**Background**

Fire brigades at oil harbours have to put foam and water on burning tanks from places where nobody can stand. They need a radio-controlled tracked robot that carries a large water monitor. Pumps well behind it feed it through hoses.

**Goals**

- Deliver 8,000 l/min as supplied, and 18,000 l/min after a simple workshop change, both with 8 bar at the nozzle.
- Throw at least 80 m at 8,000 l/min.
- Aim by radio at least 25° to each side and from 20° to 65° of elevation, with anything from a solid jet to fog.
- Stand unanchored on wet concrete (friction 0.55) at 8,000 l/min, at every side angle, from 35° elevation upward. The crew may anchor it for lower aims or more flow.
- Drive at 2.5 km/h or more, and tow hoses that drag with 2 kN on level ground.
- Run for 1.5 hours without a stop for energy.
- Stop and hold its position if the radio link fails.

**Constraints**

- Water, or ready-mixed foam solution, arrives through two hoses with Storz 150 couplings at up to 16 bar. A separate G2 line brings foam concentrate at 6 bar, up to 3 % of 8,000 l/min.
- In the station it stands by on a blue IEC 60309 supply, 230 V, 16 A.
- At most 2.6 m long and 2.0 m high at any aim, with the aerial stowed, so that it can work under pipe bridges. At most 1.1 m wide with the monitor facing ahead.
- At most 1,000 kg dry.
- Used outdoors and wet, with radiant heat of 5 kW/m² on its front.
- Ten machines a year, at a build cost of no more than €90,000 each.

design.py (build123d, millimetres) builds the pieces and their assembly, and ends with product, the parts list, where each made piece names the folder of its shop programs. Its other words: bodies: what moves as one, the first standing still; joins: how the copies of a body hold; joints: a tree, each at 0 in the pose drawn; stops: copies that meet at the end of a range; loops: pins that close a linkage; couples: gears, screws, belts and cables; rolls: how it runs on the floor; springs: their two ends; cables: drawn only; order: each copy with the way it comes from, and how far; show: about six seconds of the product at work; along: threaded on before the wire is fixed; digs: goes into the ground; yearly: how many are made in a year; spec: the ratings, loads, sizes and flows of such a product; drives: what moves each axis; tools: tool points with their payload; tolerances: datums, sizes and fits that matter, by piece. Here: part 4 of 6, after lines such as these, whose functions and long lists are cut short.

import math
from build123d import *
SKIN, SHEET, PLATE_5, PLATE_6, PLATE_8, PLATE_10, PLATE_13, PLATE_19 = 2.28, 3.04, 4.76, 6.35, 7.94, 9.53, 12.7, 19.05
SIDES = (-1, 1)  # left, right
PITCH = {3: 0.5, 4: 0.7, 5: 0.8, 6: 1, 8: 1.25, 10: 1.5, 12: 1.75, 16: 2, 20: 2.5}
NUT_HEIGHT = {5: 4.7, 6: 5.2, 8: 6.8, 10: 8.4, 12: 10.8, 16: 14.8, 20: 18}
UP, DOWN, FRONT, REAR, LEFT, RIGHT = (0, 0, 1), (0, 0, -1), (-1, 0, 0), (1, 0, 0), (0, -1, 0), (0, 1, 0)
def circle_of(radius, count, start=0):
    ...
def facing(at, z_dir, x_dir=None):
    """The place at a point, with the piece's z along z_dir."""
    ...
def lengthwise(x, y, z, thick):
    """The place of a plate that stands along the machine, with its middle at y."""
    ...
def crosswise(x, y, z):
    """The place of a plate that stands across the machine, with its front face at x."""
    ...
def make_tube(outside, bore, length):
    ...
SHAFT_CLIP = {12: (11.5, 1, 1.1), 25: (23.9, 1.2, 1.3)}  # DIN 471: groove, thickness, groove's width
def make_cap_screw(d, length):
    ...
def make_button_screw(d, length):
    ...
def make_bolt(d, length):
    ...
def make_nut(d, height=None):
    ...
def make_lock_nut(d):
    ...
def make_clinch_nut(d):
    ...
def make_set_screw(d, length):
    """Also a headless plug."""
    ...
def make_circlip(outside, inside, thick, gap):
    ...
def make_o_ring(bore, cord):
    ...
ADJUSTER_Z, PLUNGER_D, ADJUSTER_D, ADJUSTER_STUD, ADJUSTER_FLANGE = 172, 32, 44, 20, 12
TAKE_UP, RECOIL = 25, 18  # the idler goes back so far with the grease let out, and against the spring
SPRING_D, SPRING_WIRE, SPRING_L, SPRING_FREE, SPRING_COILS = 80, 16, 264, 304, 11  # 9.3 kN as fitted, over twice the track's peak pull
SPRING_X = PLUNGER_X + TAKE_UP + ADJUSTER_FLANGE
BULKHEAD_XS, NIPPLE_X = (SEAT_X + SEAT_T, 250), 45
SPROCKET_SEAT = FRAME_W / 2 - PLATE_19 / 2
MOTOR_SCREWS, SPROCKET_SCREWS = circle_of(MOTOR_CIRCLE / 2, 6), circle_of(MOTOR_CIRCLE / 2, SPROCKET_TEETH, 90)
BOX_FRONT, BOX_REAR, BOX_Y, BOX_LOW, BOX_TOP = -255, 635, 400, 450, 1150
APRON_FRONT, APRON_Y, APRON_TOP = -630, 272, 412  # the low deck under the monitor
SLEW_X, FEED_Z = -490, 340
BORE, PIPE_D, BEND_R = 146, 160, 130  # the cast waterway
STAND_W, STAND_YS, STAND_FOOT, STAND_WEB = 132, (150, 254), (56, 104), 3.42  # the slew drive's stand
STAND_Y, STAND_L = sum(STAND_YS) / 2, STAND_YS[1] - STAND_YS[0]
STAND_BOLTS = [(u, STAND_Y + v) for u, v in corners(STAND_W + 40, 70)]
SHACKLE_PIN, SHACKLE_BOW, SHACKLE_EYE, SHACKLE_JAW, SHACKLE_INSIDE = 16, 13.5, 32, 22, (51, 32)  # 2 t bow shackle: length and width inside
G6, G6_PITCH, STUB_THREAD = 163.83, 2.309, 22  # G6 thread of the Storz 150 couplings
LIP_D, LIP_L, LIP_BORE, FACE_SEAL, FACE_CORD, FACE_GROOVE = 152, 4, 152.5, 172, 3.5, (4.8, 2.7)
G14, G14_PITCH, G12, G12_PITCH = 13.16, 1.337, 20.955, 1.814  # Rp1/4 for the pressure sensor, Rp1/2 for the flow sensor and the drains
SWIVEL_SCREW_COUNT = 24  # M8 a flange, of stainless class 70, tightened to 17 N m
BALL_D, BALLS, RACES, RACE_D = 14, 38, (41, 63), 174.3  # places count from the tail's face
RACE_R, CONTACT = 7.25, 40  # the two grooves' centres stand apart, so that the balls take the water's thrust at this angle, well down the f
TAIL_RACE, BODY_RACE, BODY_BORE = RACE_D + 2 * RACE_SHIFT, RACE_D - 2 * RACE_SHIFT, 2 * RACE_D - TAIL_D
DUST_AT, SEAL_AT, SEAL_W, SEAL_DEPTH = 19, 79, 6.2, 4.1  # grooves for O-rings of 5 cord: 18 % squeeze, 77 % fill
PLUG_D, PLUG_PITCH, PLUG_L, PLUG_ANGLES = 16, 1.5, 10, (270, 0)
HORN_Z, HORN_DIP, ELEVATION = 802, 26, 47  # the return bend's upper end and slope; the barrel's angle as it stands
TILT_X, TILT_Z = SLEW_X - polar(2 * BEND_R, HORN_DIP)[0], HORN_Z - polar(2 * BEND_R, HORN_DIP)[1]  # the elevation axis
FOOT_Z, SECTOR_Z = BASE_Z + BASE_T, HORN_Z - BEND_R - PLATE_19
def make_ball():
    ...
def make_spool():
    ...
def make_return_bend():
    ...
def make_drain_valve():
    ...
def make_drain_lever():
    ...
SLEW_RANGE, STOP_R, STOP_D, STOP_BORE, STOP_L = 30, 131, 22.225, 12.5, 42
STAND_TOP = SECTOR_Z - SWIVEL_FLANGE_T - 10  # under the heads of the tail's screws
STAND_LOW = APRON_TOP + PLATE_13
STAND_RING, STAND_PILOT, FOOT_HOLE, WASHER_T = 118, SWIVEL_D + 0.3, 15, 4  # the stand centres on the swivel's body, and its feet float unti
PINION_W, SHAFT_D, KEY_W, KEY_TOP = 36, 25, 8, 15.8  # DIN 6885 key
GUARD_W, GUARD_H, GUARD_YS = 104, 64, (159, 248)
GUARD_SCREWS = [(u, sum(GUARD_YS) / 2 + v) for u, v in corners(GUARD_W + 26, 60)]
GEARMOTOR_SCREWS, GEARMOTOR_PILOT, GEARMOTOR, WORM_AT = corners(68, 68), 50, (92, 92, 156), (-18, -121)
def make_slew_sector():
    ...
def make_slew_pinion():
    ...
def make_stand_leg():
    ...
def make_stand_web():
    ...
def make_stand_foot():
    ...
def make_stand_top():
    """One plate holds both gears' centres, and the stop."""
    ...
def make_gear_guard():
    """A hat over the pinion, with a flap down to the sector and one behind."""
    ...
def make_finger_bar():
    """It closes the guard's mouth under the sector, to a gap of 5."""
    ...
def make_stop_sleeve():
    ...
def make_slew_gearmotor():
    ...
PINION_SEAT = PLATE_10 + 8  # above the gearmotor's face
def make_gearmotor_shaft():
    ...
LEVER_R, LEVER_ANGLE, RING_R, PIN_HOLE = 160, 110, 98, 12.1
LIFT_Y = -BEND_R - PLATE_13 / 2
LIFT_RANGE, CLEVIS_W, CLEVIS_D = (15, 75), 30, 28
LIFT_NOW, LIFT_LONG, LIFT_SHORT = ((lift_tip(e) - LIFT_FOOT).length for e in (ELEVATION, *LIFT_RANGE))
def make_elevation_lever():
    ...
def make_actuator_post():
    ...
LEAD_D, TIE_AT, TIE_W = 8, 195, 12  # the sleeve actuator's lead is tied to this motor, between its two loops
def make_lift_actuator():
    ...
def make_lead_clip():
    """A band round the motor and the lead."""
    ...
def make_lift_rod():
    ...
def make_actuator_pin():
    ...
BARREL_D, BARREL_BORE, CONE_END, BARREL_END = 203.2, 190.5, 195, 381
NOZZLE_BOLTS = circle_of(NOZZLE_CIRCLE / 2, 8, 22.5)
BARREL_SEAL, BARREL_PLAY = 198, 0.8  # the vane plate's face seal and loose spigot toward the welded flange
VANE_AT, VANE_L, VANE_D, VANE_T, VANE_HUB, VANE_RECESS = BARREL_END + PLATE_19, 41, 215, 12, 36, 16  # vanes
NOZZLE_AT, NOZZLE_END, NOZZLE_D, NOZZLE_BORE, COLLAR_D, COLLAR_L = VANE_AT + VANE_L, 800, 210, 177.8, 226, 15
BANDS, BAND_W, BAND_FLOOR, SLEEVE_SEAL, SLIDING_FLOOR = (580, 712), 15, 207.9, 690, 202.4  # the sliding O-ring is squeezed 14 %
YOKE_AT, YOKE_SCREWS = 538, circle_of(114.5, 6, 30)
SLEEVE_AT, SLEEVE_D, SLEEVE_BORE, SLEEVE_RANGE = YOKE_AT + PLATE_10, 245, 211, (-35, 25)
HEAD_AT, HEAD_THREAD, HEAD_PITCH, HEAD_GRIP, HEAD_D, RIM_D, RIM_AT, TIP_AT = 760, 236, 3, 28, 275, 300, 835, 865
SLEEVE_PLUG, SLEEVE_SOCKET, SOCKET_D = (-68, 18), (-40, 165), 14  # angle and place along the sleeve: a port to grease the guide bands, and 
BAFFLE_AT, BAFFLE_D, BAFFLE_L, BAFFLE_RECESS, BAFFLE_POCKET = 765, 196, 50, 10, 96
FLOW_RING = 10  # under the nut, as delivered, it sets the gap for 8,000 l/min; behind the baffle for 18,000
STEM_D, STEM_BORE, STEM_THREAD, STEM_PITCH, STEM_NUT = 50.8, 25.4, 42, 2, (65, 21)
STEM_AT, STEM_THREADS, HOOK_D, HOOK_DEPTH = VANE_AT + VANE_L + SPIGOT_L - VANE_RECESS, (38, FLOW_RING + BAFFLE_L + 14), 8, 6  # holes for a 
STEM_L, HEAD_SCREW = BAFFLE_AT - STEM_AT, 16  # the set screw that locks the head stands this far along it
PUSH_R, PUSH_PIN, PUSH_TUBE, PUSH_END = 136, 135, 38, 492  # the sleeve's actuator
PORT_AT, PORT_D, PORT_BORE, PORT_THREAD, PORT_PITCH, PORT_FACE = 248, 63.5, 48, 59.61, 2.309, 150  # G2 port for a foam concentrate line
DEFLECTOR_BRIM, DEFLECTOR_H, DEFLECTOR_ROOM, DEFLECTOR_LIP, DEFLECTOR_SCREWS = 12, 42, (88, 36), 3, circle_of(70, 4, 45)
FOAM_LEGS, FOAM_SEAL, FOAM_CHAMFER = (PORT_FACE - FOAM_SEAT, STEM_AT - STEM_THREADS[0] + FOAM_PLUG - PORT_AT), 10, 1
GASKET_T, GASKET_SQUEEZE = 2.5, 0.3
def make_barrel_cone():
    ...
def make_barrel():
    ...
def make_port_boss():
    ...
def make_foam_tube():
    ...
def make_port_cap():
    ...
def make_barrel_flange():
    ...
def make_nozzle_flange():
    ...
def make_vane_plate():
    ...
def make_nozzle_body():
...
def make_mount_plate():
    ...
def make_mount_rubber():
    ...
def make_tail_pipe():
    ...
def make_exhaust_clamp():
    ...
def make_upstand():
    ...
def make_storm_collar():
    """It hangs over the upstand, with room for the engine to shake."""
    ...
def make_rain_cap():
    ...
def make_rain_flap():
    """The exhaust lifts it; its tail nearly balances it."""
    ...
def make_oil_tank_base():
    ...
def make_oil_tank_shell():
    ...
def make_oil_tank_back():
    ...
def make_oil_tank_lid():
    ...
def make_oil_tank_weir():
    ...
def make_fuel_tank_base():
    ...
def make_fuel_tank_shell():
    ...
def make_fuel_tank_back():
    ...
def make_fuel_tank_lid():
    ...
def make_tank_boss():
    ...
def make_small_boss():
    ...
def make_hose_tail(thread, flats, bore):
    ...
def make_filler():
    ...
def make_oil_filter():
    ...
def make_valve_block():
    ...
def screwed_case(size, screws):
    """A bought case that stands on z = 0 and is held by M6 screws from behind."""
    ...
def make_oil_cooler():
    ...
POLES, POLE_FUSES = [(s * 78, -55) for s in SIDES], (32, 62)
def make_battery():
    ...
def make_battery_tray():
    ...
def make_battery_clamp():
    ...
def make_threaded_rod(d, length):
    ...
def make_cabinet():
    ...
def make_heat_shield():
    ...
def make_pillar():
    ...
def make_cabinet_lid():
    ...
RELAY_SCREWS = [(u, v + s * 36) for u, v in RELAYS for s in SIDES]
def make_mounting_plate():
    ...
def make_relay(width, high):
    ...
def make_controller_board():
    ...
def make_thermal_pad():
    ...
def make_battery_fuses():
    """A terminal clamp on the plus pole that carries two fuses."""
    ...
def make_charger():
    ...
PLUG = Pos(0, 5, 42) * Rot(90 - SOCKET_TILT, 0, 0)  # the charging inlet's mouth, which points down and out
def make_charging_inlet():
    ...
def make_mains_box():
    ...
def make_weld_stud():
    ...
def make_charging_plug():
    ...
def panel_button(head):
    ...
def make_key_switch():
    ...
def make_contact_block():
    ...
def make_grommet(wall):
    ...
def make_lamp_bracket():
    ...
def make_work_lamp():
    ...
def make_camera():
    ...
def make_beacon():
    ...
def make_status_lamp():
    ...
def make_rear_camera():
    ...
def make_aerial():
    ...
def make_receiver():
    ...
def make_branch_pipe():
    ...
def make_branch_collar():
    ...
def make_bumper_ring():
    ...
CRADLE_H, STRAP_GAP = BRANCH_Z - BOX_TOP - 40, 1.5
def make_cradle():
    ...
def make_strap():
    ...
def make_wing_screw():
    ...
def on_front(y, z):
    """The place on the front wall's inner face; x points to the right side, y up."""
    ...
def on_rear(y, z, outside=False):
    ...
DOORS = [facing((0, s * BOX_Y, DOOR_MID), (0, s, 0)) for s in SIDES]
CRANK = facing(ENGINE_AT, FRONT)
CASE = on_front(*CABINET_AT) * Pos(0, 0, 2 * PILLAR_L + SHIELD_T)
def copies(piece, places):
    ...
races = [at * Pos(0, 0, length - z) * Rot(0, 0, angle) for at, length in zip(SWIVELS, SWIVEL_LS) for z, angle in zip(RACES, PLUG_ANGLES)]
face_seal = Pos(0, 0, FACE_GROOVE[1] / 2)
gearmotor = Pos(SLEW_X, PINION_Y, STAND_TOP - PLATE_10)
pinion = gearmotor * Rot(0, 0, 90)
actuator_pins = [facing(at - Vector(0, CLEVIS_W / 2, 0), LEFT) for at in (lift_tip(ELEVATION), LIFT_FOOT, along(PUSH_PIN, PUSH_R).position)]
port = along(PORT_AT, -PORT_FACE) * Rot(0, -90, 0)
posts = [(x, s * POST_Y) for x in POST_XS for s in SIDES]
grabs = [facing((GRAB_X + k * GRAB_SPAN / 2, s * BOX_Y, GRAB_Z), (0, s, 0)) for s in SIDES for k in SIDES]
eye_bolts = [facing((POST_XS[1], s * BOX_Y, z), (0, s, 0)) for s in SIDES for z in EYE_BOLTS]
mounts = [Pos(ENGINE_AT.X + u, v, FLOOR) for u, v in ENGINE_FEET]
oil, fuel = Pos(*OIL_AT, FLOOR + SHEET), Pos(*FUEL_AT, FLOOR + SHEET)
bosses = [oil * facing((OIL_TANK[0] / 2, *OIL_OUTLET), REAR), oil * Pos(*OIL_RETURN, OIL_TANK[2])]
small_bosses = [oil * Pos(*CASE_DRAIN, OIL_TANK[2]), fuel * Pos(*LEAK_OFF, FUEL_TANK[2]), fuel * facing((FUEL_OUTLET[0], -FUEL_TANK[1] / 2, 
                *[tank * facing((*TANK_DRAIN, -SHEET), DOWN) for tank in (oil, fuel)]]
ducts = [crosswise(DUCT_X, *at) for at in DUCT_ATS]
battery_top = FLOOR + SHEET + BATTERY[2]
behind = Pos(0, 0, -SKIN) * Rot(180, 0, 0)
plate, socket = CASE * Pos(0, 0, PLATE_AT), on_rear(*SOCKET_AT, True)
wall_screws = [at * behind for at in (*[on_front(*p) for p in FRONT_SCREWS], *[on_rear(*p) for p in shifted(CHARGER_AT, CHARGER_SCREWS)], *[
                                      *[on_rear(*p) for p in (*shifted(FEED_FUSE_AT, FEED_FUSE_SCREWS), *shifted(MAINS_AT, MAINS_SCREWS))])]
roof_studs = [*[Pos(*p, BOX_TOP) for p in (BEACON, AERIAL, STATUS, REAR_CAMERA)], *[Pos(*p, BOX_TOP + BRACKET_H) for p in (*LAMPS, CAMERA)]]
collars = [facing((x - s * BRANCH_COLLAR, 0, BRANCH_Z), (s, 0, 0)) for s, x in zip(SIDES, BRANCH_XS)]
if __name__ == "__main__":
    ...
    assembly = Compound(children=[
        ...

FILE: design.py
        *copies(make_ball(), [at * Pos(*p, 0) for at in races for p in circle_of(RACE_D / 2, BALLS)]),  # Swivel ball
        *copies(make_set_screw(PLUG_D, PLUG_L), [at * facing((BODY_RACE / 2 + RACE_R + 0.3 + PLUG_L, 0, 0), REAR) for at in races]),  # Ball plug
        facing((SLEW_X, -BEND_R, HORN_Z), LEFT) * make_spool(),  # Spool-1
        HORN * make_return_bend(),  # Return bend-1
        *copies(make_drain_valve(), DRAINS),  # Drain valve
        *copies(make_drain_lever(), DRAINS),  # Drain lever
        Pos(SLEW_X, 0, SECTOR_Z) * Rot(0, 0, 90) * make_slew_sector(),  # Slew sector-1
        *copies(make_stand_foot(), [Pos(SLEW_X, STAND_Y, APRON_TOP) * Rot(0, 0, turn) for turn in (180, 0)]),  # Stand foot
        *copies(make_stand_leg(), [crosswise(SLEW_X + s * (STAND_W - PLATE_6) / 2 - PLATE_6 / 2, STAND_Y, STAND_LOW) for s in SIDES]),  # Stand leg
        lengthwise(SLEW_X, STAND_YS[0] + STAND_WEB / 2, STAND_LOW, STAND_WEB) * make_stand_web(),  # Stand web-1
        lengthwise(SLEW_X, GUARD_YS[0] - 10, STAND_TOP, PLATE_6) * make_finger_bar(),  # Finger bar-1
        Pos(SLEW_X, 0, STAND_TOP - PLATE_10) * make_stand_top(),  # Stand top-1
        *copies(make_tube(28, 10.5, WASHER_T), [Pos(SLEW_X + x, y, STAND_LOW) for x, y in STAND_BOLTS]),  # Stand washer
        *copies(make_bolt(10, 30), [Pos(SLEW_X + x, y, STAND_LOW + WASHER_T) for x, y in STAND_BOLTS]),  # Stand bolt, thread lock
        Pos(SLEW_X, STOP_R, STAND_TOP) * make_stop_sleeve(),  # Stop sleeve-1
        Pos(SLEW_X, STOP_R, STAND_TOP + STOP_L) * make_cap_screw(12, 70),  # Stop screw-1
        facing((SLEW_X, STOP_R, STAND_TOP - PLATE_10), DOWN) * make_lock_nut(12),  # Stop nut-1
        gearmotor * make_slew_gearmotor(),  # Slew gearmotor-1
        pinion * make_gearmotor_shaft(),  # Slew gearmotor shaft-1
        *copies(make_button_screw(8, 25), [gearmotor * Pos(*p, PLATE_10) for p in GEARMOTOR_SCREWS]),  # Gearmotor screw
        pinion * Pos(0, 0, PINION_SEAT) * make_slew_pinion(),  # Slew pinion-1
        pinion * Pos(0, 0, PINION_SEAT + PINION_W) * make_tube(35, 10.5, 2.5),  # Pinion washer-1
        pinion * Pos(0, 0, PINION_SEAT + PINION_W + 2.5) * make_bolt(10, 20),  # Pinion bolt-1
        Pos(SLEW_X, 0, STAND_TOP) * make_gear_guard(),  # Gear guard-1
        *copies(make_button_screw(6, 10), [Pos(SLEW_X + x, y, STAND_TOP + SKIN) for x, y in GUARD_SCREWS]),  # Guard screw, thread lock
        lengthwise(TILT_X, LIFT_Y, TILT_Z, PLATE_13) * Rot(0, 0, LEVER_ANGLE) * make_elevation_lever(),  # Elevation lever-1
        lengthwise(SLEW_X, LIFT_Y, HORN_Z, PLATE_13) * make_actuator_post(),  # Actuator post-1
        LIFT * make_lift_actuator(),  # Elevation actuator-1
        LIFT * Pos(0, 0, LIFT_NOW) * make_lift_rod(),  # Elevation actuator rod-1
        LIFT * Pos(0, 0, TIE_AT) * make_lead_clip(),  # Lead clip-1
        *copies(make_actuator_pin(), actuator_pins),  # Actuator pin
        *copies(make_circlip(15.7, SHAFT_CLIP[12][0], SHAFT_CLIP[12][1], 2), [at * Pos(0, 0, -CLEVIS_W - 0.3 - SHAFT_CLIP[12][2]) for at in actuator_pins]),  # Pin circlip
        along(BEND_R) * make_barrel_cone(),  # Barrel cone-1
        along(CONE_END) * make_barrel(),  # Barrel-1
        port * make_port_boss(),  # Port boss-1
        along(PORT_AT) * make_foam_tube(),  # Foam tube-1
        port * make_tube(58, 48, GASKET_T),  # Port gasket-1
        port * make_port_cap(),  # Port cap-1
        along(BARREL_END) * make_barrel_flange(),  # Barrel flange-1
        along(VANE_AT) * make_vane_plate(),  # Vane plate-1
        along(VANE_AT) * face_seal * make_o_ring(BARREL_SEAL, FACE_CORD),  # Barrel seal-1
        along(NOZZLE_AT + 8.3) * make_o_ring(185, 3.5),  # Vane seal-1
        along(NOZZLE_AT) * make_nozzle_body(),  # Nozzle body-1
        along(NOZZLE_AT + COLLAR_L) * make_nozzle_flange(),  # Nozzle flange-1
        *copies(make_flange_spacer(), [along(VANE_AT, *p) for p in NOZZLE_BOLTS]),  # Flange spacer
        *copies(make_bolt(12, 110), [along(BARREL_END, *p) * Rot(180, 0, 0) for p in NOZZLE_BOLTS]),  # Nozzle bolt
        *copies(make_lock_nut(12), [along(NOZZLE_AT + COLLAR_L + PLATE_19, *p) for p in NOZZLE_BOLTS]),  # Nozzle nut
        *copies(make_circlip(SLEEVE_BORE - 0.1, BAND_FLOOR, BAND_W - 0.2, 3), [along(s + 0.1) for s in BANDS]),  # Guide band
        along(SLEEVE_SEAL + SEAL_W / 2) * make_o_ring(202, 5),  # Sleeve seal-1
        along(STEM_AT) * make_stem(),  # Stem-1
        along(STEM_AT - STEM_THREADS[0] + FOAM_SEAL) * make_o_ring(25, 3),  # Foam seal-1
        along(BAFFLE_AT + BAFFLE_L - BAFFLE_RECESS) * make_flow_ring(),  # Flow ring-1
        along(BAFFLE_AT) * make_baffle(),  # Baffle-1
        along(BAFFLE_AT + BAFFLE_L - BAFFLE_RECESS + FLOW_RING) * make_stem_nut(),  # Baffle nut-1
        along(BAFFLE_AT + BAFFLE_L) * make_foam_deflector(),  # Foam deflector-1
        *copies(make_cap_screw(6, 25), [along(BAFFLE_AT + BAFFLE_L + DEFLECTOR_BRIM, *p) for p in DEFLECTOR_SCREWS]),  # Deflector screw, thread lock
        along(SLEEVE_AT) * make_pattern_sleeve(),  # Pattern sleeve-1
        along(SLEEVE_AT) * on_sleeve(*SLEEVE_PLUG) * make_bolt(12, 16),  # Sleeve plug, thread lock-1
        along(HEAD_AT) * make_nozzle_head(),  # Nozzle head-1
        along(HEAD_AT) * facing((0, HEAD_THREAD / 2 + 16, HEAD_SCREW), RIGHT) * make_set_screw(6, 16),  # Head screw-1
        along(YOKE_AT) * make_sleeve_yoke(),  # Sleeve yoke-1
        *copies(make_cap_screw(6, 20), [along(YOKE_AT, *p) * Rot(180, 0, 0) for p in YOKE_SCREWS]),  # Yoke screw
        along(NOZZLE_AT + COLLAR_L + PLATE_19, -PUSH_R) * make_guide_rod(),  # Guide rod-1
        along(PUSH_PIN, PUSH_R, PLATE_13 / 2) * Rot(90, 0, 0) * make_sleeve_lug(),  # Sleeve lug-1
        along(PUSH_PIN, PUSH_R) * make_sleeve_actuator(),  # Sleeve actuator-1
        along(PUSH_PIN, PUSH_R) * make_sleeve_rod(),  # Sleeve actuator rod-1

        along(SLEEVE_AT, PUSH_R) * make_cap_screw(10, 25),  # Rod screw-1
        Pos(0, 0, BOX_LOW) * make_deck(),  # Deck-1
        *copies(make_post(), [Pos(*p, FLOOR) for p in posts]),  # Post
        *copies(make_crush_sleeve(), [at * behind for at in eye_bolts]),  # Crush sleeve
        *copies(make_post_cap(), [Pos(*p, FLOOR + POST_L) for p in posts]),  # Post cap
        *copies(make_side_rail(), [facing((BOX_MID, s * WALL_Y, ROOF_LOW), DOWN, (s, 0, 0)) for s in SIDES]),  # Side rail
        *copies(make_stay_lug(), [facing((STAY_X - s * PLATE_6 / 2, s * STAY_Y, STAY_Z), (s, 0, 0), (0, s, 0)) for s in SIDES]),  # Stay lug
        *copies(make_end_rail(), [facing((x + s * POST / 2, 0, ROOF_LOW), DOWN, (0, -s, 0)) for s, x in zip(SIDES, POST_XS)]),  # End rail
        Location() * make_left_panel(),  # Left panel-1
        Location() * make_right_panel(),  # Right panel-1
        crosswise(BOX_FRONT, 0, 0) * make_front_panel(),  # Front panel-1
        crosswise(WALL_REAR, 0, 0) * make_rear_panel(),  # Rear panel-1
        *copies(make_duct_half(), [at * Rot(0, 0, turn) for at in ducts for turn in (180, 0)]),  # Duct half
        *copies(make_duct_seal(), ducts),  # Duct seal
        Pos(0, 0, ROOF_LOW) * make_roof(),  # Roof-1
        Pos(*EXHAUST, BOX_TOP) * make_upstand(),  # Upstand-1
        *copies(make_button_screw(6, 10), [Pos(*p, BOX_TOP) for p in ROOF_SCREWS]),  # Roof screw, thread lock
        *copies(make_eye_bolt(), [Pos(*p, BOX_TOP) for p in posts[:2]]),  # Lifting eye
        *copies(make_bolt(16, 25), [Pos(*p, BOX_TOP) for p in posts[2:]]),  # Roof bolt, thread lock
        *copies(make_door(), DOORS),  # Door
        *copies(make_door_seal(), DOORS),  # Door seal
        *copies(hinge_leaf(-1), [at * Pos(HINGE_X, 0, 0) for at in DOORS]),  # Hinge fixed leaf
        *copies(hinge_leaf(1), [at * Pos(HINGE_X, 0, 0) for at in DOORS]),  # Hinge door leaf
        *copies(make_latch(), [at * Pos(LATCH_X, 0, 0) for at in DOORS]),  # Paddle latch
        *copies(make_latch_slider(), [at * Pos(LATCH_X, 0, 0) for at in DOORS]),  # Latch slider
        *copies(make_latch_tongue(), [at * Pos(LATCH_X, 0, -TONGUE_DEEP - TONGUE) for at in DOORS]),  # Latch tongue
        *copies(make_cap_screw(4, 20), [at * Pos(LATCH_X + x, 0, -TONGUE_DEEP - TONGUE) * Rot(180, 0, 0) for at in DOORS for x in TONGUE_SCREWS]),  # Tongue screw
        *copies(make_cap_screw(4, 8), [at * Pos(LATCH_X + u, v, 0) * behind for at in DOORS for u, v in LATCH_SCREWS]),  # Latch screw, thread lock
        *copies(make_hand_rail(), [facing((GRAB_X, s * (BOX_Y + GRAB_OFF), GRAB_Z), REAR, (0, -s, 0)) for s in SIDES]),  # Hand rail
        *copies(make_rail_spacer(), grabs),  # Rail spacer
        *copies(make_cap_screw(8, 50), [at * Pos(0, 0, -PLATE_6) * behind for at in grabs]),  # Rail screw
        *copies(make_lifting_plate(), [lengthwise(POST_XS[1], s * (BOX_Y + PLATE_10 / 2), EYE_BOLTS[0], PLATE_10) for s in SIDES]),  # Lifting plate
        *copies(make_bolt(10, 65), [at * Pos(0, 0, PLATE_10) for at in eye_bolts]),  # Lifting bolt
        *copies(make_lock_nut(10), [at * Pos(0, 0, -POST) * behind for at in eye_bolts]),  # Lifting nut
        Pos(*CONDUIT_AT, CONDUIT_ZS[0]) * make_conduit(),  # Conduit-1
        *copies(make_conduit_bush(), [facing((*CONDUIT_AT, z), way) for z, way in zip(CONDUIT_ZS, (DOWN, UP))]),  # Conduit bush
        *copies(make_p_clip(CONDUIT_D, CLIP_REACH, 6, BOX_FRONT - CONDUIT_AT[0]), [Pos(*CONDUIT_AT, z) for z in CLIP_ZS]),  # Conduit clip
        *copies(make_button_screw(6, 12), [facing((BOX_FRONT - CLIP_TAB, CLIP_Y, z), FRONT) for z in CLIP_ZS]),  # Clip screw
        *copies(make_nut(6), [on_front(CLIP_Y, z) for z in CLIP_ZS]),  # Clip nut
        Pos(ENGINE_AT) * make_engine(),  # Engine-1
        CRANK * make_crankshaft(),  # Crankshaft-1
        CRANK * make_coupling(),  # Pump coupling-1
        CRANK * make_bell_housing(),  # Bell housing-1
        CRANK * Pos(0, 0, BELL_L) * make_pump(),  # Pump-1
        CRANK * Pos(0, 0, BELL_L) * make_pump_shaft(),  # Pump shaft-1
        *copies(make_cap_screw(10, 25), [CRANK * Pos(*p, 12) for p in BELL_SCREWS]),  # Bell screw
        *copies(make_cap_screw(10, 30), [CRANK * Pos(*p, BELL_L + 14) for p in PUMP_SCREWS]),  # Pump screw
        *copies(make_mount_plate(), [at * end for at in mounts for end in (Location(), Pos(0, 0, MOUNT_H) * Rot(180, 0, 0))]),  # Mount plate
        *copies(make_mount_rubber(), [at * Pos(0, 0, 2.5) for at in mounts]),  # Mount rubber
        *copies(make_lock_nut(10), [at * Pos(0, 0, MOUNT_H + 14) for at in mounts]),  # Mount nut
        Pos(*EXHAUST, EXHAUST_JOINT) * make_tail_pipe(),  # Tail pipe-1
        Pos(*EXHAUST, EXHAUST_JOINT) * make_exhaust_clamp(),  # Exhaust clamp-1
        Pos(*EXHAUST, BOX_TOP + UPSTAND_H) * make_storm_collar(),  # Storm collar-1
        Pos(*EXHAUST, EXHAUST_TOP) * make_rain_cap(),  # Rain cap-1
        Pos(*EXHAUST, EXHAUST_TOP) * make_rain_flap(),  # Rain flap-1
        oil * Pos(0, 0, -SHEET) * make_oil_tank_base(),  # Oil tank base-1
        oil * Rot(0, 0, 90) * make_oil_tank_shell(),  # Oil tank shell-1
        oil * crosswise(-OIL_TANK[0] / 2 - SHEET, 0, 0) * make_oil_tank_back(),  # Oil tank back-1
        oil * Pos(0, 0, OIL_TANK[2] - SHEET) * make_oil_tank_lid(),  # Oil tank lid-1
        oil * lengthwise(OIL_TANK[0] / 2 - SHEET, -8, 0, SHEET) * make_oil_tank_weir(),  # Oil tank weir-1
        fuel * Pos(0, 0, -SHEET) * make_fuel_tank_base(),  # Fuel tank base-1
        fuel * make_fuel_tank_shell(),  # Fuel tank shell-1
        fuel * lengthwise(0, (FUEL_TANK[1] + SHEET) / 2, 0, SHEET) * make_fuel_tank_back(),  # Fuel tank back-1
        fuel * Pos(0, 0, FUEL_TANK[2] - SHEET) * make_fuel_tank_lid(),  # Fuel tank lid-1
        *copies(make_tank_boss(), bosses),  # Tank boss
        *copies(make_small_boss(), small_bosses),  # Small boss
        bosses[0] * Pos(0, 0, BOSS_L) * make_hose_tail(G1, 41, SUCTION_BORE),  # Suction fitting-1
        *copies(make_hose_tail(G12, 27, 8), [at * Pos(0, 0, BOSS_L) for at in small_bosses[:3]]),  # Hose fitting
        *copies(make_set_screw(G12, 10), [at * Pos(0, 0, BOSS_L) for at in small_bosses[3:]]),  # Drain plug
        *copies(make_filler(), [oil * Pos(*OIL_FILLER, OIL_TANK[2]), fuel * Pos(*FUEL_FILLER, FUEL_TANK[2])]),  # Filler
        oil * Pos(*OIL_RETURN, OIL_TANK[2] + BOSS_L) * make_oil_filter(),  # Oil filter-1
        *copies(make_cap_screw(8, 12), [Pos(*p, FLOOR + SHEET) for p in (*tank_screws(OIL_TANK, OIL_AT), *tank_screws(FUEL_TANK, FUEL_AT))]),  # Tank screw, thread lock
        Pos(*VALVE_AT, FLOOR) * make_valve_block(),  # Valve block-1
        *copies(make_cap_screw(8, 90), [Pos(*p, FLOOR + VALVE[2]) for p in shifted(VALVE_AT, VALVE_SCREWS)]),  # Valve screw
        on_front(*COOLER_AT) * make_oil_cooler(),  # Oil cooler-1
        Pos(sum(BATTERY_XS) / 2, BATTERY_Y, FLOOR) * make_battery_tray(),  # Battery tray-1
        *copies(make_battery(), [Pos(x, BATTERY_Y, FLOOR + SHEET) for x in BATTERY_XS]),  # Battery
        Pos(sum(BATTERY_XS) / 2, BATTERY_Y, battery_top) * make_battery_clamp(),  # Battery clamp-1
        *copies(make_threaded_rod(8, 230), [Pos(x, BATTERY_Y, BOX_LOW + 217) for x in BATTERY_RODS]),  # Battery rod
        *copies(make_lock_nut(8), [facing((x, BATTERY_Y, z), way) for z, way in ((BOX_LOW, DOWN), (battery_top + SHEET, UP)) for x in BATTERY_RODS]),  # Battery nut
        CASE * make_cabinet(),  # Cabinet-1
        CASE * Pos(0, 0, -PILLAR_L - SHIELD_T) * make_heat_shield(),  # Heat shield-1
        *copies(make_pillar(), [CASE * facing((*p, -z), DOWN) for z in (0, PILLAR_L + SHIELD_T) for p in CABINET_SCREWS]),  # Cabinet pillar
        CASE * Pos(0, 0, CABINET[2]) * make_cabinet_lid(),  # Cabinet lid-1
        *copies(make_button_screw(6, 12), [CASE * Pos(*p, CABINET[2] + CABINET_WALL) for p in CABINET_SCREWS]),  # Lid screw
        plate * make_mounting_plate(),  # Mounting plate-1
        *copies(make_cap_screw(4, 8), [plate * Pos(*p, SKIN) for p in PLATE_SCREWS]),  # Plate screw
        *copies(make_tube(4.2, 3, STANDOFF_L), [plate * Pos(*p, 0) for p in shifted(BOARD_AT, BOARD_HOLES)]),  # Standoff
        plate * Pos(*BOARD_AT, SKIN) * Pos(*PAD_AT, 0) * make_thermal_pad(),  # Thermal pad-1
        plate * Pos(*BOARD_AT, STANDOFF_L) * make_controller_board(),  # Controller board-1
        *copies(make_cap_screw(3, 6), [plate * Pos(*p, STANDOFF_L + 1.6) for p in shifted(BOARD_AT, BOARD_HOLES)]),  # Board screw
        plate * Pos(*RELAYS[0], SKIN) * make_relay(45, 66),  # Safety relay-1
        plate * Pos(*RELAYS[1], SKIN) * make_relay(50, 56),  # Contactor-1
        plate * Pos(*RELAYS[2], SKIN) * make_relay(60, 36),  # Fuse block-1
        *copies(make_clinch_nut(4), [plate * Pos(*p, 0) * Rot(180, 0, 0) for p in RELAY_SCREWS]),  # Relay nut
        *copies(make_cap_screw(4, 8), [plate * Pos(*p, 2 * SKIN) for p in RELAY_SCREWS]),  # Relay screw
        Pos(BATTERY_XS[1] + POLES[1][0], BATTERY_Y + POLES[1][1], battery_top + 2) * make_battery_fuses(),  # Battery fuses-1
        on_rear(*FEED_FUSE_AT) * screwed_case(FEED_FUSE, FEED_FUSE_SCREWS),  # Feed fuse-1
        on_rear(*MAINS_AT) * make_mains_box(),  # Mains box-1
        on_rear(*EARTH_AT) * make_weld_stud(),  # Earth stud-1
        Pos(*CHASSIS_EARTH, FLOOR) * make_tube(15, 8.4, 0.8),  # Chassis washer-1
        Pos(*CHASSIS_EARTH, FLOOR + 0.8) * make_bolt(8, 12),  # Chassis bolt-1
        *copies(make_tube(11, 6.4, 0.7), [on_rear(*EARTH_AT) * Pos(0, 0, z) for z in (1, 1.7 + NUT_HEIGHT[6])]),  # Earth washer
        *copies(make_nut(6), [on_rear(*EARTH_AT) * Pos(0, 0, z) for z in (1.7, 2.4 + NUT_HEIGHT[6])]),  # Earth nut
        on_rear(*CHARGER_AT) * make_charger(),  # Charger-1
        socket * make_charging_inlet(),  # Charging inlet-1
        socket * PLUG * make_charging_plug(),  # Charging plug-1
        *copies(make_button_screw(6, 12), wall_screws),  # Wall screw, thread lock
        on_rear(*STOP_AT, True) * panel_button((40, 40)),  # Emergency stop button-1
        on_rear(*ISOLATOR_AT, True) * panel_button((56, 16)),  # Battery isolator-1
        on_rear(*STOP_AT, True) * Pos(0, 0, -SKIN) * make_contact_block(),  # Stop contacts-1
        on_rear(*ISOLATOR_AT, True) * Pos(0, 0, -SKIN) * make_contact_block(),  # Isolator contacts-1
        on_rear(*KEY_AT, True) * make_key_switch(),  # Anchor key switch-1
        on_rear(*KEY_AT, True) * Pos(0, 0, -SKIN) * make_contact_block(),  # Key contacts-1
        *copies(make_grommet(PLATE_8), [Pos(*p, BOX_LOW) for p in DECK_WAYS]),  # Grommet
        crosswise(BOX_FRONT, *FRONT_WAY) * make_grommet(SKIN),  # Wall grommet-1
        Pos(0, 0, BOX_TOP) * make_lamp_bracket(),  # Lamp bracket-1
        *copies(make_button_screw(6, 12), [Pos(*p, BOX_TOP + SHEET) for p in BRACKET_SCREWS]),  # Bracket screw
        *copies(make_clinch_nut(6), [Pos(*p, ROOF_LOW) * Rot(180, 0, 0) for p in BRACKET_SCREWS]),  # Bracket nut
        roof_studs[0] * make_beacon(),  # Beacon-1
        roof_studs[1] * make_aerial(),  # Aerial-1
        roof_studs[2] * make_status_lamp(),  # Status lamp-1
        roof_studs[3] * make_rear_camera(),  # Rear camera-1
        *copies(make_work_lamp(), roof_studs[4:6]),  # Work lamp
        roof_studs[6] * make_camera(),  # Front camera-1
        *copies(make_nut(16), [at * Pos(0, 0, -SHEET) * Rot(180, 0, 0) for at in roof_studs]),  # Fitting nut
        Pos(*RECEIVER, BOX_TOP) * make_receiver(),  # Radio receiver-1
        *copies(make_button_screw(6, 12), [Pos(*p, ROOF_LOW) * Rot(180, 0, 0) for p in RECEIVER_SCREWS]),  # Receiver screw
        *copies(make_cradle(), [crosswise(x - PLATE_19 / 2, 0, BOX_TOP) for x in CRADLE_XS]),  # Cradle
        *copies(make_strap(), [crosswise(x - PLATE_19 / 2, 0, BRANCH_Z) for x in CRADLE_XS]),  # Strap
        *copies(make_bolt(8, 20), [Pos(x, y, ROOF_LOW - CLIP_TAB * (y < 0)) * Rot(180, 0, 0) for x, y in CRADLE_SCREWS]),  # Cradle bolt, thread lock
        *copies(make_wing_screw(), [Pos(x, s * STRAP_SCREW, BOX_TOP + CRADLE_H + STRAP_GAP + SKIN) for x in CRADLE_XS for s in SIDES]),  # Strap screw
        *copies(make_p_clip(LOOM_D, -CRADLE_SCREW - LOOM_Y, 8, LOOM_DROP), [facing((x, LOOM_Y, ROOF_LOW - LOOM_DROP), FRONT) for x in CRADLE_XS]),  # Loom clip
        facing((BRANCH_XS[0] + BRANCH_COLLAR, 0, BRANCH_Z), REAR) * make_branch_pipe(),  # Branch pipe-1
        *copies(make_branch_collar(), collars),  # Branch collar
        collars[0] * make_bumper_ring(),  # Bumper ring-1
    ])

RED, BLACK, GREY = "#b5101c paint", "black paint", "grey paint"
S235, S355, DC01, C45, A4, ALU = "mild steel S235", "structural steel S355", "steel DC01", "steel C45", "stainless steel 316", "aluminium 6061-T6"


def made(material, finish, *names, **more):
    return {name: {"folder": name.lower().replace(" ", "_"), "material": material, "finish": finish, **more} for name in names}


def standard(code, *names, **more):
    return {name: {"bought": code, **more} for name in names}


def unit(code, material, finish, grams, *threads, **more):
    return {"bought": code, "material": material, "finish": finish, "grams": grams, **({"threads": [t for group in threads for t in group]} if threads else {}), **more}


def tapped(d, places, start, end, pitch=None, male=False):
    """Threads along z."""
    return [{"male": male, "d": d, "pitch": pitch or PITCH[d], "from": [*p, start], "to": [*p, end]} for p in places]


def male(d, start, end, pitch=None):
    return tapped(d, [(0, 0)], start, end, pitch, True)


def female(d, start, end, pitch=None):
    return tapped(d, [(0, 0)], start, end, pitch)


TRAVEL_MOTOR = "hydraulic travel motor with planetary gearbox 25:1, spring brake 600 N m and counterbalance valve, 450 N m at 140 bar, 70 rpm"
RAM = "hydraulic cylinder 50/30 x 50 with holding valve, eye ends for 25 mm pins, 180 bar"
ADJUSTER, NIPPLE = "grease cylinder for a rubber track, plunger 32, stroke 40, with M20 spring stud", "straight cone-head grease nipple M8 x 1"
STORZ = "Storz 150 inlet coupling, G6 with its gasket, with non-return clapper, 16 bar"
GEARMOTOR_NAME = "self-locking worm and planetary gear motor 24 V 200 W, 160 N m, 4 rpm, with absolute encoder and EMC filter, IP67"
LIFT_NAME = "self-locking electric linear actuator 24 V, 6000 N, 8 mm/s, stroke 160, with potentiometer and EMC filter, IP67"
PUSH_NAME = "self-locking in-line electric linear actuator 24 V, 4000 N, 6 mm/s, stroke 60, with potentiometer and EMC filter, IP67"
ENGINE = "encapsulated air-cooled diesel engine 12 kW, 3000 rpm, with starter and start relay, fuel lift pump and filter, energise-to-run fuel solenoid, 24 V alternator, air cleaner and silencer"
PUMP = "tandem gear pump 2 x 6 cm3, 180 bar, SAE A flange"
MOUNT, DRAIN_NAME = "bonded rubber engine mount 50 x 30, M10 studs, oil resistant", "ball valve R1/2, male taper thread, lever, 30 bar"
HINGE, LATCH_NAME = "continuous stop hinge 90 degrees, 500 long, to weld on", "spring-loaded paddle latch 142 x 102 with lock"
RAIN_CAP = "clamp-on exhaust rain cap for a 45 pipe, with a balanced flap"
STUD = male(16, 0, -22)

pieces = {
    **made(S235, RED, "Left track frame", "Right track frame", "Frame wall", "Cross member", "Pedestal", "Blade", "Post", "Post cap", "Crush sleeve", "Side rail", "End rail", "Upstand"),
    **made(S355, RED, "Motor plate", "Bulkhead", "Idler guide", "Slide rail", "Beam", "Pipe saddle", "Rear plate", "Apron", "Gusset", "Deck", "Lifting plate", "Stay lug", "Guard ledge"),
    **made(S355, BLACK, "Hose guard"),
    **made(S355, RED, "Blade arm", "Blade tube", "Blade lever", "Cylinder lug", "Stand foot", "Stand leg", "Stand web", "Stand top", "Finger bar"),
    **made(S355, BLACK, "Fork leg", "Fork back", "Spring seat"),
    **made(S355, "zinc steel", "Idler spacer", "Idler sleeve"),
    **made(C45, BLACK, "Idler", "Roller"),
    **made(C45, "zinc steel", "Idler axle", "Roller axle", "Pivot shaft", "Cylinder pin"),
    **made("wear steel 450 HB", BLACK, "Sprocket"),
    **made("wear steel 450 HB", RED, "Cutting edge"),
    **made("spring steel", BLACK, "Recoil spring"),
    **made(A4, RED, "Manifold", "Manifold cap", "Feed pipe", "Inlet neck", "Inlet stub", "Elbow", "Base flange", "Drain pipe", "Spool", "Return bend", "Slew sector", "Swivel plate"),
    **made("stainless steel 420", RED, "Slew body", "Swivel body", "Swivel tail"),
    **made(A4, RED, "Elevation lever", "Actuator post", "Barrel cone", "Barrel", "Port boss", "Barrel flange", "Nozzle flange", "Sleeve yoke", "Sleeve lug"),
    **made(A4, "stainless steel", "Stem", "Foam tube", "Flow ring", "Flange spacer", "Stop sleeve", "Conduit", "Strap", "Latch tongue", "Tail pipe"),
    **made("stainless steel 420", "stainless steel", "Actuator pin"),
    **made("phosphor bronze", "bronze", "Slew pinion"),
    **made("brass C360", "brass", "Port cap"),
    **made(ALU, RED, "Vane plate", "Nozzle body", "Pattern sleeve", "Nozzle head"),
    **made(ALU, "aluminium", "Baffle", "Foam deflector", "Heat shield", "Hand rail", "Rail spacer", "Bell housing", "Branch pipe", "Branch collar"),
    **made(ALU, BLACK, "Cradle"),
    **made(DC01, RED, "Left panel", "Right panel", "Front panel", "Rear panel", "Roof", "Door", "Duct half", "Battery tray", "Gear guard"),
    **made(DC01, BLACK, "Lamp bracket", "Battery clamp"),
    **made(DC01, GREY, *[f"{tank} tank {part}" for tank in ("Oil", "Fuel") for part in ("base", "shell", "back", "lid")]),
    **made(DC01, "steel", "Oil tank weir"),
    **made(S235, GREY, "Tank boss", "Small boss"),
    **made(DC01, "zinc steel", "Mounting plate"),
    **made("FR4", "green", "Controller board"),
    # Every screw without a lock nut goes in with thread lock, and so do the stem, the baffle's nut and the fittings' nuts.
    # Pipe threads take sealant, and the roof and all that stands on it are bedded on it
    **standard("ISO4017 M10x20", "Axle bolt, thread lock", "Pinion bolt"), **standard("ISO4017 M10x30", "Stand bolt, thread lock"), **standard("ISO4017 M10x65", "Lifting bolt"),
    **standard("ISO4017 M12x30", "Fixing bolt, thread lock"), **standard("ISO4032 M12", "Fixing nut"), **standard("ISO4035 M12", "Guard nut", finish=BLACK), **standard("ISO4017 M12x16", "Sleeve plug, thread lock", finish="stainless steel"),
    **standard("ISO4017 M12x110", "Nozzle bolt", finish="stainless steel"), **standard("ISO4017 M16x25", "Roof bolt, thread lock"), **standard("ISO4017 M8x20", "Cradle bolt, thread lock"),
    **standard("ISO4762 M10x25", "Rod screw", "Bell screw"), **standard("ISO4762 M10x35", "Motor screw", "Sprocket screw"), **standard("ISO4762 M12x70", "Stop screw"), **standard("ISO4762 M10x30", "Pump screw"),
    **standard("ISO4762 M20x45", "Flange screw", finish="stainless steel"), **standard("ISO4762 M6x20", "Yoke screw", finish="stainless steel"),
    **standard("ISO4762 M8x25", "Swivel screw, thread lock", finish="stainless steel"), **standard("ISO4762 M6x25", "Deflector screw, thread lock", finish="stainless steel"),
    **standard("ISO4762 M8x50", "Rail screw"), **standard("ISO4762 M8x12", "Tank screw, thread lock"), **standard("ISO4762 M8x90", "Valve screw"),
    **standard("ISO4762 M4x8", "Latch screw, thread lock", "Relay screw", "Plate screw"), **standard("ISO4762 M4x20", "Tongue screw"), **standard("ISO4762 M3x6", "Board screw"),
    **standard("ISO7380 M8x25", "Gearmotor screw"), **standard("ISO7380 M10x16", "Ledge screw, thread lock"), **standard("ISO7380 M6x10", "Roof screw, thread lock", "Guard screw, thread lock"),
    **standard("ISO7380 M6x12", "Clip screw", "Lid screw", "Wall screw, thread lock", "Bracket screw", "Receiver screw"),
    **standard("ISO4032 M16", "Fitting nut"), **standard("ISO4032 M20", "Spring nut"), **standard("ISO7040 M12", "Nozzle nut", finish="stainless steel"),
    **standard("ISO7040 M12", "Stop nut"), **standard("ISO7040 M10", "Lifting nut", "Mount nut"), **standard("ISO7040 M8", "Battery nut"), **standard("ISO4017 M8x12", "Chassis bolt"), **standard("ISO4032 M6", "Clip nut", "Earth nut"),
    **standard("CLINCH M6", "Bracket nut"), **standard("CLINCH M4", "Relay nut"),
    **standard("ROD M8x230", "Battery rod"), **standard("STANDOFF M3x8", "Standoff"), **standard("BEARING 6204", "Bearing inner ring", "Bearing outer ring"),
    **standard("BALL 14", "Swivel ball", finish="stainless steel"),  # hardened 440C, packed in grease
    **standard("ORING 172x3.5", "Flange seal"), **standard("ORING 198x3.5", "Barrel seal"), **standard("ORING 158x5", "Swivel seal"), **standard("ORING 166x5", "Dust seal"), **standard("ORING 25x3", "Foam seal"), **standard("ORING 185x3.5", "Vane seal"), **standard("ORING 202x5", "Sleeve seal"),
    "Bore circlip": unit("bore circlip DIN 472 47 x 1.75", "spring steel", "blackened steel", 7, flexible=True),
    "Shaft circlip": unit("shaft circlip DIN 471 25 x 1.2", "spring steel", "blackened steel", 2, flexible=True),
    "Pin circlip": unit("shaft circlip DIN 471 12 x 1", "stainless spring steel 301", "stainless steel", 0.5, flexible=True),
    "Rubber track": unit("rubber track belt 180 x 72 x 36 with steel cords and cores", "rubber NR", "black rubber", 28000),
    "Travel motor": unit(TRAVEL_MOTOR, "steel", BLACK, 12000, tapped(10, MOTOR_SCREWS, 0, 16)),
    "Travel motor hub": unit(TRAVEL_MOTOR, "steel", "dark grey paint", 9000, tapped(10, SPROCKET_SCREWS, SPROCKET_SEAT, 44)),
    "Adjuster barrel": unit(ADJUSTER, "steel", "zinc steel", 2800, male(ADJUSTER_STUD, SPRING_L - RECOIL + 4, NIPPLE_X - SPRING_X - 12),
                            [{"male": False, "d": 8, "pitch": 1, "from": [6, 0, NIPPLE_X - SPRING_X], "to": [-2, 0, NIPPLE_X - SPRING_X]}]),
    "Adjuster plunger": unit(ADJUSTER, "steel", "chrome", 730, male(16, 0, -18)),
    **{name: unit(NIPPLE, "steel", "zinc steel", 4.4, male(8, 0, -5.5, 1)) for name in ("Adjuster nipple", "Swivel nipple")},
    "Blade bush": unit("flanged sintered bush 25 x 32 x 25", "sintered bronze", "bronze", 65),
    "Blade cylinder": unit(RAM, "steel", BLACK, 4500),
    "Blade cylinder rod": unit(RAM, "steel", "chrome", 2900),
    "Shackle": unit("bow shackle 2 t, bow 13.5, 51 long inside, for a 16 screw pin", "steel", "zinc steel", 250, female(SHACKLE_PIN, -SHACKLE_JAW, -SHACKLE_JAW - SHACKLE_BOW)),
    "Shackle pin": unit("screw pin 16 for a 2 t shackle", "steel", RED, 105, male(SHACKLE_PIN, -SHACKLE_JAW, -SHACKLE_JAW - SHACKLE_BOW)),
    "Pressure sensor": unit("pressure sensor 0 to 25 bar, R1/4 taper thread, 0.5 to 4.5 V", "stainless steel", "stainless steel", 90, male(G14, 0, -10, G14_PITCH)),
    "Flow sensor": unit("insertion flow sensor, ultrasonic, 0.3 to 25 m/s, 25 bar, R1/2 taper thread, 24 V, pulse output, IP67", "stainless steel", "stainless steel", 320, male(G12, 0, -12, G12_PITCH)),
    "Drain elbow": unit("butt-weld elbow 90 degrees, 26.9 x 4, radius 38", A4, RED, 130),
    "Inlet coupling": unit(STORZ, "aluminium", "aluminium", 2300, female(G6, 0, STUB_THREAD, G6_PITCH)),
    "Inlet clapper": unit(STORZ, "stainless steel", "stainless steel", 840),
    "Ball plug": unit("taper screw plug DIN906 M16x1.5, stainless, hexagon socket 8", "stainless steel", "stainless steel", 13, male(PLUG_D, 0, -PLUG_L, PLUG_PITCH)),
    "Drain valve": unit(DRAIN_NAME, "brass", "nickel", 170, male(G12, 0, -12, G12_PITCH)),
    "Drain lever": unit(DRAIN_NAME, "steel", RED, 50),
    "Slew gearmotor": unit(GEARMOTOR_NAME, "aluminium", BLACK, 7200, tapped(8, GEARMOTOR_SCREWS, 0, -19)),
    "Slew gearmotor shaft": unit(GEARMOTOR_NAME, "stainless steel", "stainless steel", 480, female(10, PINION_SEAT + PINION_W - 0.5, PINION_SEAT + PINION_W - 22)),
    "Pinion washer": unit("large washer 10.5 x 35 x 2.5, stainless", "stainless steel", "stainless steel", 17),
    "Stand washer": unit("heavy clamp washer DIN 6340 M10, 28 x 4, tempered, zinc steel", "steel", "zinc steel", 17),
    "Elevation actuator": unit(LIFT_NAME, "aluminium", "#3a1014 paint", 3400),
    "Elevation actuator rod": unit(LIFT_NAME, "stainless steel", "stainless steel", 800),
    "Sleeve actuator": unit(PUSH_NAME, "aluminium", RED, 1500),
    "Sleeve actuator rod": unit(PUSH_NAME, "stainless steel", "stainless steel", 350, female(10, YOKE_AT - PUSH_PIN, YOKE_AT - PUSH_PIN - 20)),
    "Port gasket": unit("flat gasket G2, 58 x 48 x 2.5", "rubber EPDM", "black rubber", 3),
    "Baffle nut": unit("thin hexagon nut DIN 439 M42 x 2, stainless", "stainless steel", "stainless steel", 380, female(STEM_THREAD, 0, STEM_NUT[1], STEM_PITCH)),
    "Guide band": unit("guide tape 15 x 1.5, cut to length", "PTFE", "brown plastic", 32, flexible=True),
    "Head screw": unit("set screw M6 x 16 with nylon tip, stainless", "stainless steel", "stainless steel", 3, male(6, 0, -16)),
    "Guide rod": unit("shoulder screw 12 x 100, M10, stainless", "stainless steel", "stainless steel", 110, male(10, -3, -16)),
    "Lifting eye": unit("lifting eye bolt DIN 580 M16, 700 kg", "steel", RED, 273, male(16, 0, -27)),
    "Hinge fixed leaf": unit(HINGE, S235, RED, 220),
    "Hinge door leaf": unit(HINGE, S235, RED, 170),
    "Paddle latch": unit(LATCH_NAME, "zinc", BLACK, 520, tapped(4, LATCH_SCREWS, 0, LATCH_RIM - 1)),
    "Latch slider": unit(LATCH_NAME, "zinc", "zinc", 70, tapped(4, [(x, 0) for x in TONGUE_SCREWS], -TONGUE_DEEP, 8 - TONGUE_DEEP)),
    "Conduit bush": unit("ribbed push-in end bush for 22 mm conduit", "PA6", "black plastic", 1),
    "Conduit clip": unit("P-clip 22, stainless", "stainless steel", "stainless steel", 14),
    "Loom clip": unit("P-clip 12, stainless, M8", "stainless steel", "stainless steel", 9),
    "Lead clip": unit("band clip 12 x 70, stainless, coated", "stainless steel", "black plastic", 12),
    "Engine": unit(ENGINE, "aluminium", "aluminium", 82000, [{"male": False, "d": 10, "pitch": 1.5, "from": [0, v, u], "to": [18, v, u]} for u, v in BELL_SCREWS]),
    "Crankshaft": unit(ENGINE, "steel", "steel", 760),
    "Pump coupling": unit("flexible jaw coupling, keyed bores 25 and 16, 60 N m", "aluminium", "aluminium", 450),
    "Pump": unit(PUMP, "aluminium", BLACK, 4800),
    "Pump shaft": unit(PUMP, "steel", "steel", 300),
    "Mount plate": unit(MOUNT, "steel", "zinc steel", 55, male(10, 0, -28)),
    "Mount rubber": unit(MOUNT, "rubber CR", "black rubber", 55),
    "Exhaust clamp": unit("exhaust pipe clamp, sleeve clip 45 x 60, stainless", "stainless steel", "stainless steel", 210),
    "Storm collar": unit("clamp-on storm collar for a 45 pipe, 82 across, stainless", "stainless steel", BLACK, 75),
    "Rain cap": unit(RAIN_CAP, "steel", BLACK, 60),
    "Rain flap": unit(RAIN_CAP, "steel", BLACK, 55),
    "Duct seal": unit("push-on edge seal with a sponge bulb, cut to length", "silicone", "black rubber", 110),
    "Door seal": unit("edge seal with a lip, cut to length", "rubber EPDM", "black rubber", 190),
    "Suction fitting": unit("hose fitting G1, bore 25", "steel", "zinc steel", 140, male(G1, 0, -14, G1_PITCH)),
    "Hose fitting": unit("hose fitting G1/2", "steel", "zinc steel", 65, male(G12, 0, -14, G12_PITCH)),
    "Drain plug": unit("taper screw plug DIN906 R1/2, steel, hexagon socket 10", "steel", "zinc steel", 21.5, male(G12, 0, -10, G12_PITCH)),
    "Filler": unit("weld-on filler neck 50 with breather cap and dipstick", S235, BLACK, 290),
    "Oil filter": unit("return filter 25 um, G1, 60 l/min, with drop tube", "aluminium", "blue paint", 950, male(G1, 0, -14, G1_PITCH)),
    "Valve block": unit("hydraulic valve block, 3 proportional 4/3 valves 24 V 1 A, relief valves 160 bar", "aluminium", "aluminium", 10500),
    "Oil cooler": unit("oil cooler 260 x 200 with fan 24 V 60 W", "aluminium", BLACK, 4200, tapped(6, COOLER_SCREWS, 0, 12)),
    "Battery": unit("AGM lead battery 12 V 50 Ah", "PP", "black plastic", 14500),
    "Cabinet": unit("die-cast enclosure 300 x 260 x 94, IP66, with 9 cable glands and a vent", "aluminium", GREY, 2400, tapped(6, CABINET_SCREWS, 0, 12), tapped(6, CABINET_SCREWS, CABINET[2], CABINET[2] - 12), tapped(4, PLATE_SCREWS, PLATE_AT, PLATE_AT - 8)),
    "Cabinet lid": unit("lid for the enclosure 300 x 260, with gasket", "aluminium", GREY, 800),
    "Cabinet pillar": unit("hexagon spacer M6 x 20, male and female, stainless", "stainless steel", "stainless steel", 13, male(6, 0, -PILLAR_STUD), female(6, PILLAR_L, PILLAR_L - PILLAR_STUD - 2)),
    "Safety relay": unit("two-channel safety relay 24 V", "PA6", "yellow plastic", 210),
    "Contactor": unit("contactor 24 V 50 A", "PA6", "black plastic", 260),
    "Fuse block": unit("blade fuse block, 6 ways of 40 A at most, with minus bar", "PA6", "black plastic", 120),
    "Thermal pad": unit("self-adhesive thermal gap pad 90 x 18 x 6.5, 3 W/mK", "silicone", "grey rubber", 30),
    "Battery fuses": unit("battery terminal clip with two fuses, 200 A and 15 A", "brass", "black plastic", 260),
    "Feed fuse": unit("fuse holder with cover and 60 A fuse", "PA6", "black plastic", 90, tapped(6, FEED_FUSE_SCREWS, 0, 12)),
    "Charger": unit("battery charger 230 V to 24 V 8 A, IP67, with thermal cut-out", "aluminium", "blue paint", 1900, tapped(6, CHARGER_SCREWS, 0, 12)),
    "Charging inlet": unit("angled appliance inlet IEC 60309, 230 V 16 A, IP67", "PA6", "grey plastic", 190, tapped(6, SOCKET_SCREWS, 0, 12)),
    "Mains box": unit("enclosure IP65 with gasket, cable glands and residual-current breaker 230 V 10 A, 30 mA", "PA6", "grey plastic", 480, tapped(6, MAINS_SCREWS, 0, 12)),
    "Earth stud": unit("weld stud M6 x 20, ISO 13918 PT, steel 4.8, copper plated", "steel", "copper", 3.7, male(6, 1, 20)),
    "Earth washer": unit("serrated lock washer DIN 6798 A 6.4", "spring steel", "zinc steel", 0.4),
    "Chassis washer": unit("serrated lock washer DIN 6798 A 8.4", "spring steel", "zinc steel", 0.8),
    "Strap screw": unit("wing screw M8 x 20, DIN 316, zinc steel", "malleable iron and steel 4.6", "zinc steel", 27, male(8, 0, -20)),

    "Charging plug": unit("cable connector IEC 60309, 230 V 16 A, IP67", "PA6", "#1f8fd0 plastic", 170),
    "Emergency stop button": unit("emergency stop button 22 mm, 40 mm head, twist release", "PA6", "red plastic", 30, male(22, 0, -14, 1.5)),
    "Stop contacts": unit("contact block 2 NC with nut, for a 22 mm button", "PA6", "grey plastic", 32, female(22, 0, -13, 1.5)),
    "Battery isolator": unit("battery isolator switch handle, 22 mm", "PA6", "black plastic", 40, male(22, 0, -14, 1.5)),
    "Isolator contacts": unit("battery isolator switch 24 V 250 A, with an auxiliary contact", "PA6", "black plastic", 160, female(22, 0, -13, 1.5)),
    "Anchor key switch": unit("key switch 22 mm, 2 positions, maintained, IP65", "zinc", "chrome", 36, male(22, 0, -14, 1.5)),
    "Key contacts": unit("contact block 1 NO with nut, for a 22 mm switch", "PA6", "grey plastic", 25, female(22, 0, -13, 1.5)),
    "Grommet": unit("rubber grommet 36 x 44 x 8", "rubber EPDM", "black rubber", 15),
    "Wall grommet": unit("rubber grommet 36 x 44 x 2.5", "rubber EPDM", "black rubber", 10),
    "Beacon": unit("amber LED beacon 24 V 10 W, IP67", "PC", "#f0a010 plastic", 420, STUD),
    "Aerial": unit("whip aerial 433 MHz on a spring foot", "PA6", "black plastic", 600, STUD),
    "Status lamp": unit("green LED status lamp 24 V 3 W, IP67", "PC", "#22a83a plastic", 260, STUD),
    "Rear camera": unit("rear camera 24 V on a stalk, IP67", "aluminium", BLACK, 300, STUD),
    "Work lamp": unit("LED work lamp 24 V 27 W, IP67", "aluminium", "light grey paint", 620, STUD),
    "Front camera": unit("colour and thermal camera 24 V in a stainless housing, IP67", "stainless steel", "stainless steel", 1500, STUD),
    "Radio receiver": unit("radio control receiver 433 MHz and video sender 24 V, serial and stop outputs, cable glands, IP67", "PC", "grey plastic", 750, tapped(6, [(0, y - RECEIVER[1]) for _, y in RECEIVER_SCREWS], 0, 12)),
    "Bumper ring": unit("rubber bumper ring for a 224 coupling", "rubber EPDM", "black rubber", 300),
}
# The threads that made pieces have toward each other
for name, threads in {
    "Fork back": female(16, 0, PLATE_19),
    "Vane plate": female(STEM_THREAD, 0, VANE_L, STEM_PITCH),
    "Stem": male(STEM_THREAD, -4, -STEM_THREADS[0], STEM_PITCH) + male(STEM_THREAD, STEM_L + 4, STEM_L + STEM_THREADS[1], STEM_PITCH),
    "Pattern sleeve": male(HEAD_THREAD, HEAD_AT - SLEEVE_AT + 6, HEAD_AT - SLEEVE_AT + HEAD_GRIP, HEAD_PITCH),
    "Nozzle head": female(HEAD_THREAD, 0, HEAD_GRIP - 2, HEAD_PITCH),
    "Port boss": male(PORT_THREAD, 0, -21, PORT_PITCH),
    "Port cap": female(PORT_THREAD, -24, -4, PORT_PITCH),
}.items():
    pieces[name]["threads"] = threads


def some(name, *numbers):
    return [f"{name}-{k}" for k in numbers]


def every(name, count):
    return some(name, *range(1, count + 1))


def batch(name, size, k):
    """The k-th lot of that size, counted from 1."""
    return some(name, *range(size * (k - 1) + 1, size * k + 1))


def ones(*names):
    return [f"{name}-1" for name in names]


HANDS = {1: "left", 2: "right"}
WHEELS = [*[(f"{hand} idler", f"Idler-{k}") for k, hand in HANDS.items()], *[(f"roller {k}", f"Roller-{k}") for k in range(1, 7)]]
bodies = {
    "frame": [],
    **{f"{hand} sprocket": [f"Travel motor hub-{k}", f"Sprocket-{k}", *batch("Sprocket screw", 10, k)] for k, hand in HANDS.items()},
    **{f"{hand} adjuster": [f"Adjuster barrel-{k}", f"Adjuster nipple-{k}", *batch("Spring nut", 2, k)] for k, hand in HANDS.items()},
    **{f"{hand} fork": [f"Fork back-{k}", f"Adjuster plunger-{k}", f"Idler axle-{k}", f"Idler sleeve-{k}", *batch("Fork leg", 2, k), *batch("Idler spacer", 2, k),
                        *batch("Bearing inner ring", 2, k)] for k, hand in HANDS.items()},
    **{body: [wheel, *batch("Bearing outer ring", 2, k), *batch("Bore circlip", 2, k)] for k, (body, wheel) in enumerate(WHEELS, 1)},
    "blade": [*ones("Blade", "Cutting edge", "Blade tube", "Cylinder pin", "Shaft circlip"), *every("Blade arm", 2), *every("Blade lever", 2), *every("Blade bush", 2)],
    "blade cylinder": ones("Blade cylinder"),
    "blade rod": ones("Blade cylinder rod"),
    **{f"{hand} shackle": [f"Shackle-{k}", f"Shackle pin-{k}"] for k, hand in HANDS.items()},
    "engine shaft": ones("Crankshaft", "Pump coupling", "Pump shaft"),
    "rain flap": ones("Rain flap"),
    **{f"{hand} clapper": [f"Inlet clapper-{k}"] for k, hand in HANDS.items()},
    "slewing pipe": [*ones("Swivel tail", "Swivel seal", "Dust seal", "Slew sector", "Spool", "Return bend", "Swivel plate", "Swivel body", "Actuator post", "Drain valve"), "Elbow-2", "Swivel nipple-2", "Actuator pin-2", "Pin circlip-2",
                     *some("Flange seal", 2, 3), *batch("Swivel screw, thread lock", 2 * SWIVEL_SCREW_COUNT, 1), *batch("Swivel ball", 2 * BALLS, 2), *batch("Ball plug", 2, 2)],
    **{f"{name} drain": [f"Drain lever-{k}"] for k, name in enumerate(("monitor", "manifold"), 1)},
    "pinion": ones("Slew gearmotor shaft", "Slew pinion", "Pinion washer", "Pinion bolt"),
    "barrel": [*ones("Elevation lever", "Barrel cone", "Barrel", "Port boss", "Foam tube", "Foam seal", "Port gasket", "Port cap", "Barrel flange", "Vane plate", "Nozzle body", "Nozzle flange", "Sleeve seal", "Stem", "Flow ring", "Baffle",
                     "Baffle nut", "Foam deflector", "Barrel seal", "Vane seal", "Guide rod", "Sleeve lug", "Sleeve actuator"), "Swivel tail-2", "Flange seal-4", "Swivel seal-2", "Dust seal-2", "Elbow-3", *some("Actuator pin", 1, 3), *some("Pin circlip", 1, 3),
               *batch("Swivel screw, thread lock", SWIVEL_SCREW_COUNT, 3), *every("Deflector screw, thread lock", 4), *every("Flange spacer", 8), *every("Nozzle bolt", 8), *every("Nozzle nut", 8), *every("Guide band", 2)],
    "sleeve": [*ones("Pattern sleeve", "Sleeve plug, thread lock", "Nozzle head", "Head screw", "Sleeve yoke", "Sleeve actuator rod", "Rod screw"), *every("Yoke screw", 6)],
    "elevation actuator": ones("Elevation actuator", "Lead clip"),
    "elevation rod": ones("Elevation actuator rod"),
    **{f"{hand} door": [f"Door-{k}", f"Hinge door leaf-{k}", f"Paddle latch-{k}", *batch("Latch screw, thread lock", 4, k)] for k, hand in HANDS.items()},
    **{f"{hand} latch": [f"Latch slider-{k}", f"Latch tongue-{k}", *batch("Tongue screw", 2, k)] for k, hand in HANDS.items()},
}


def joined(how, first, *others):
    return [[first, other, how] for other in others]


def chain(*names):
    return [[a, b, "weld"] for a, b in zip(names, names[1:])]


FRAMES = {1: "Left track frame-1", 2: "Right track frame-1"}
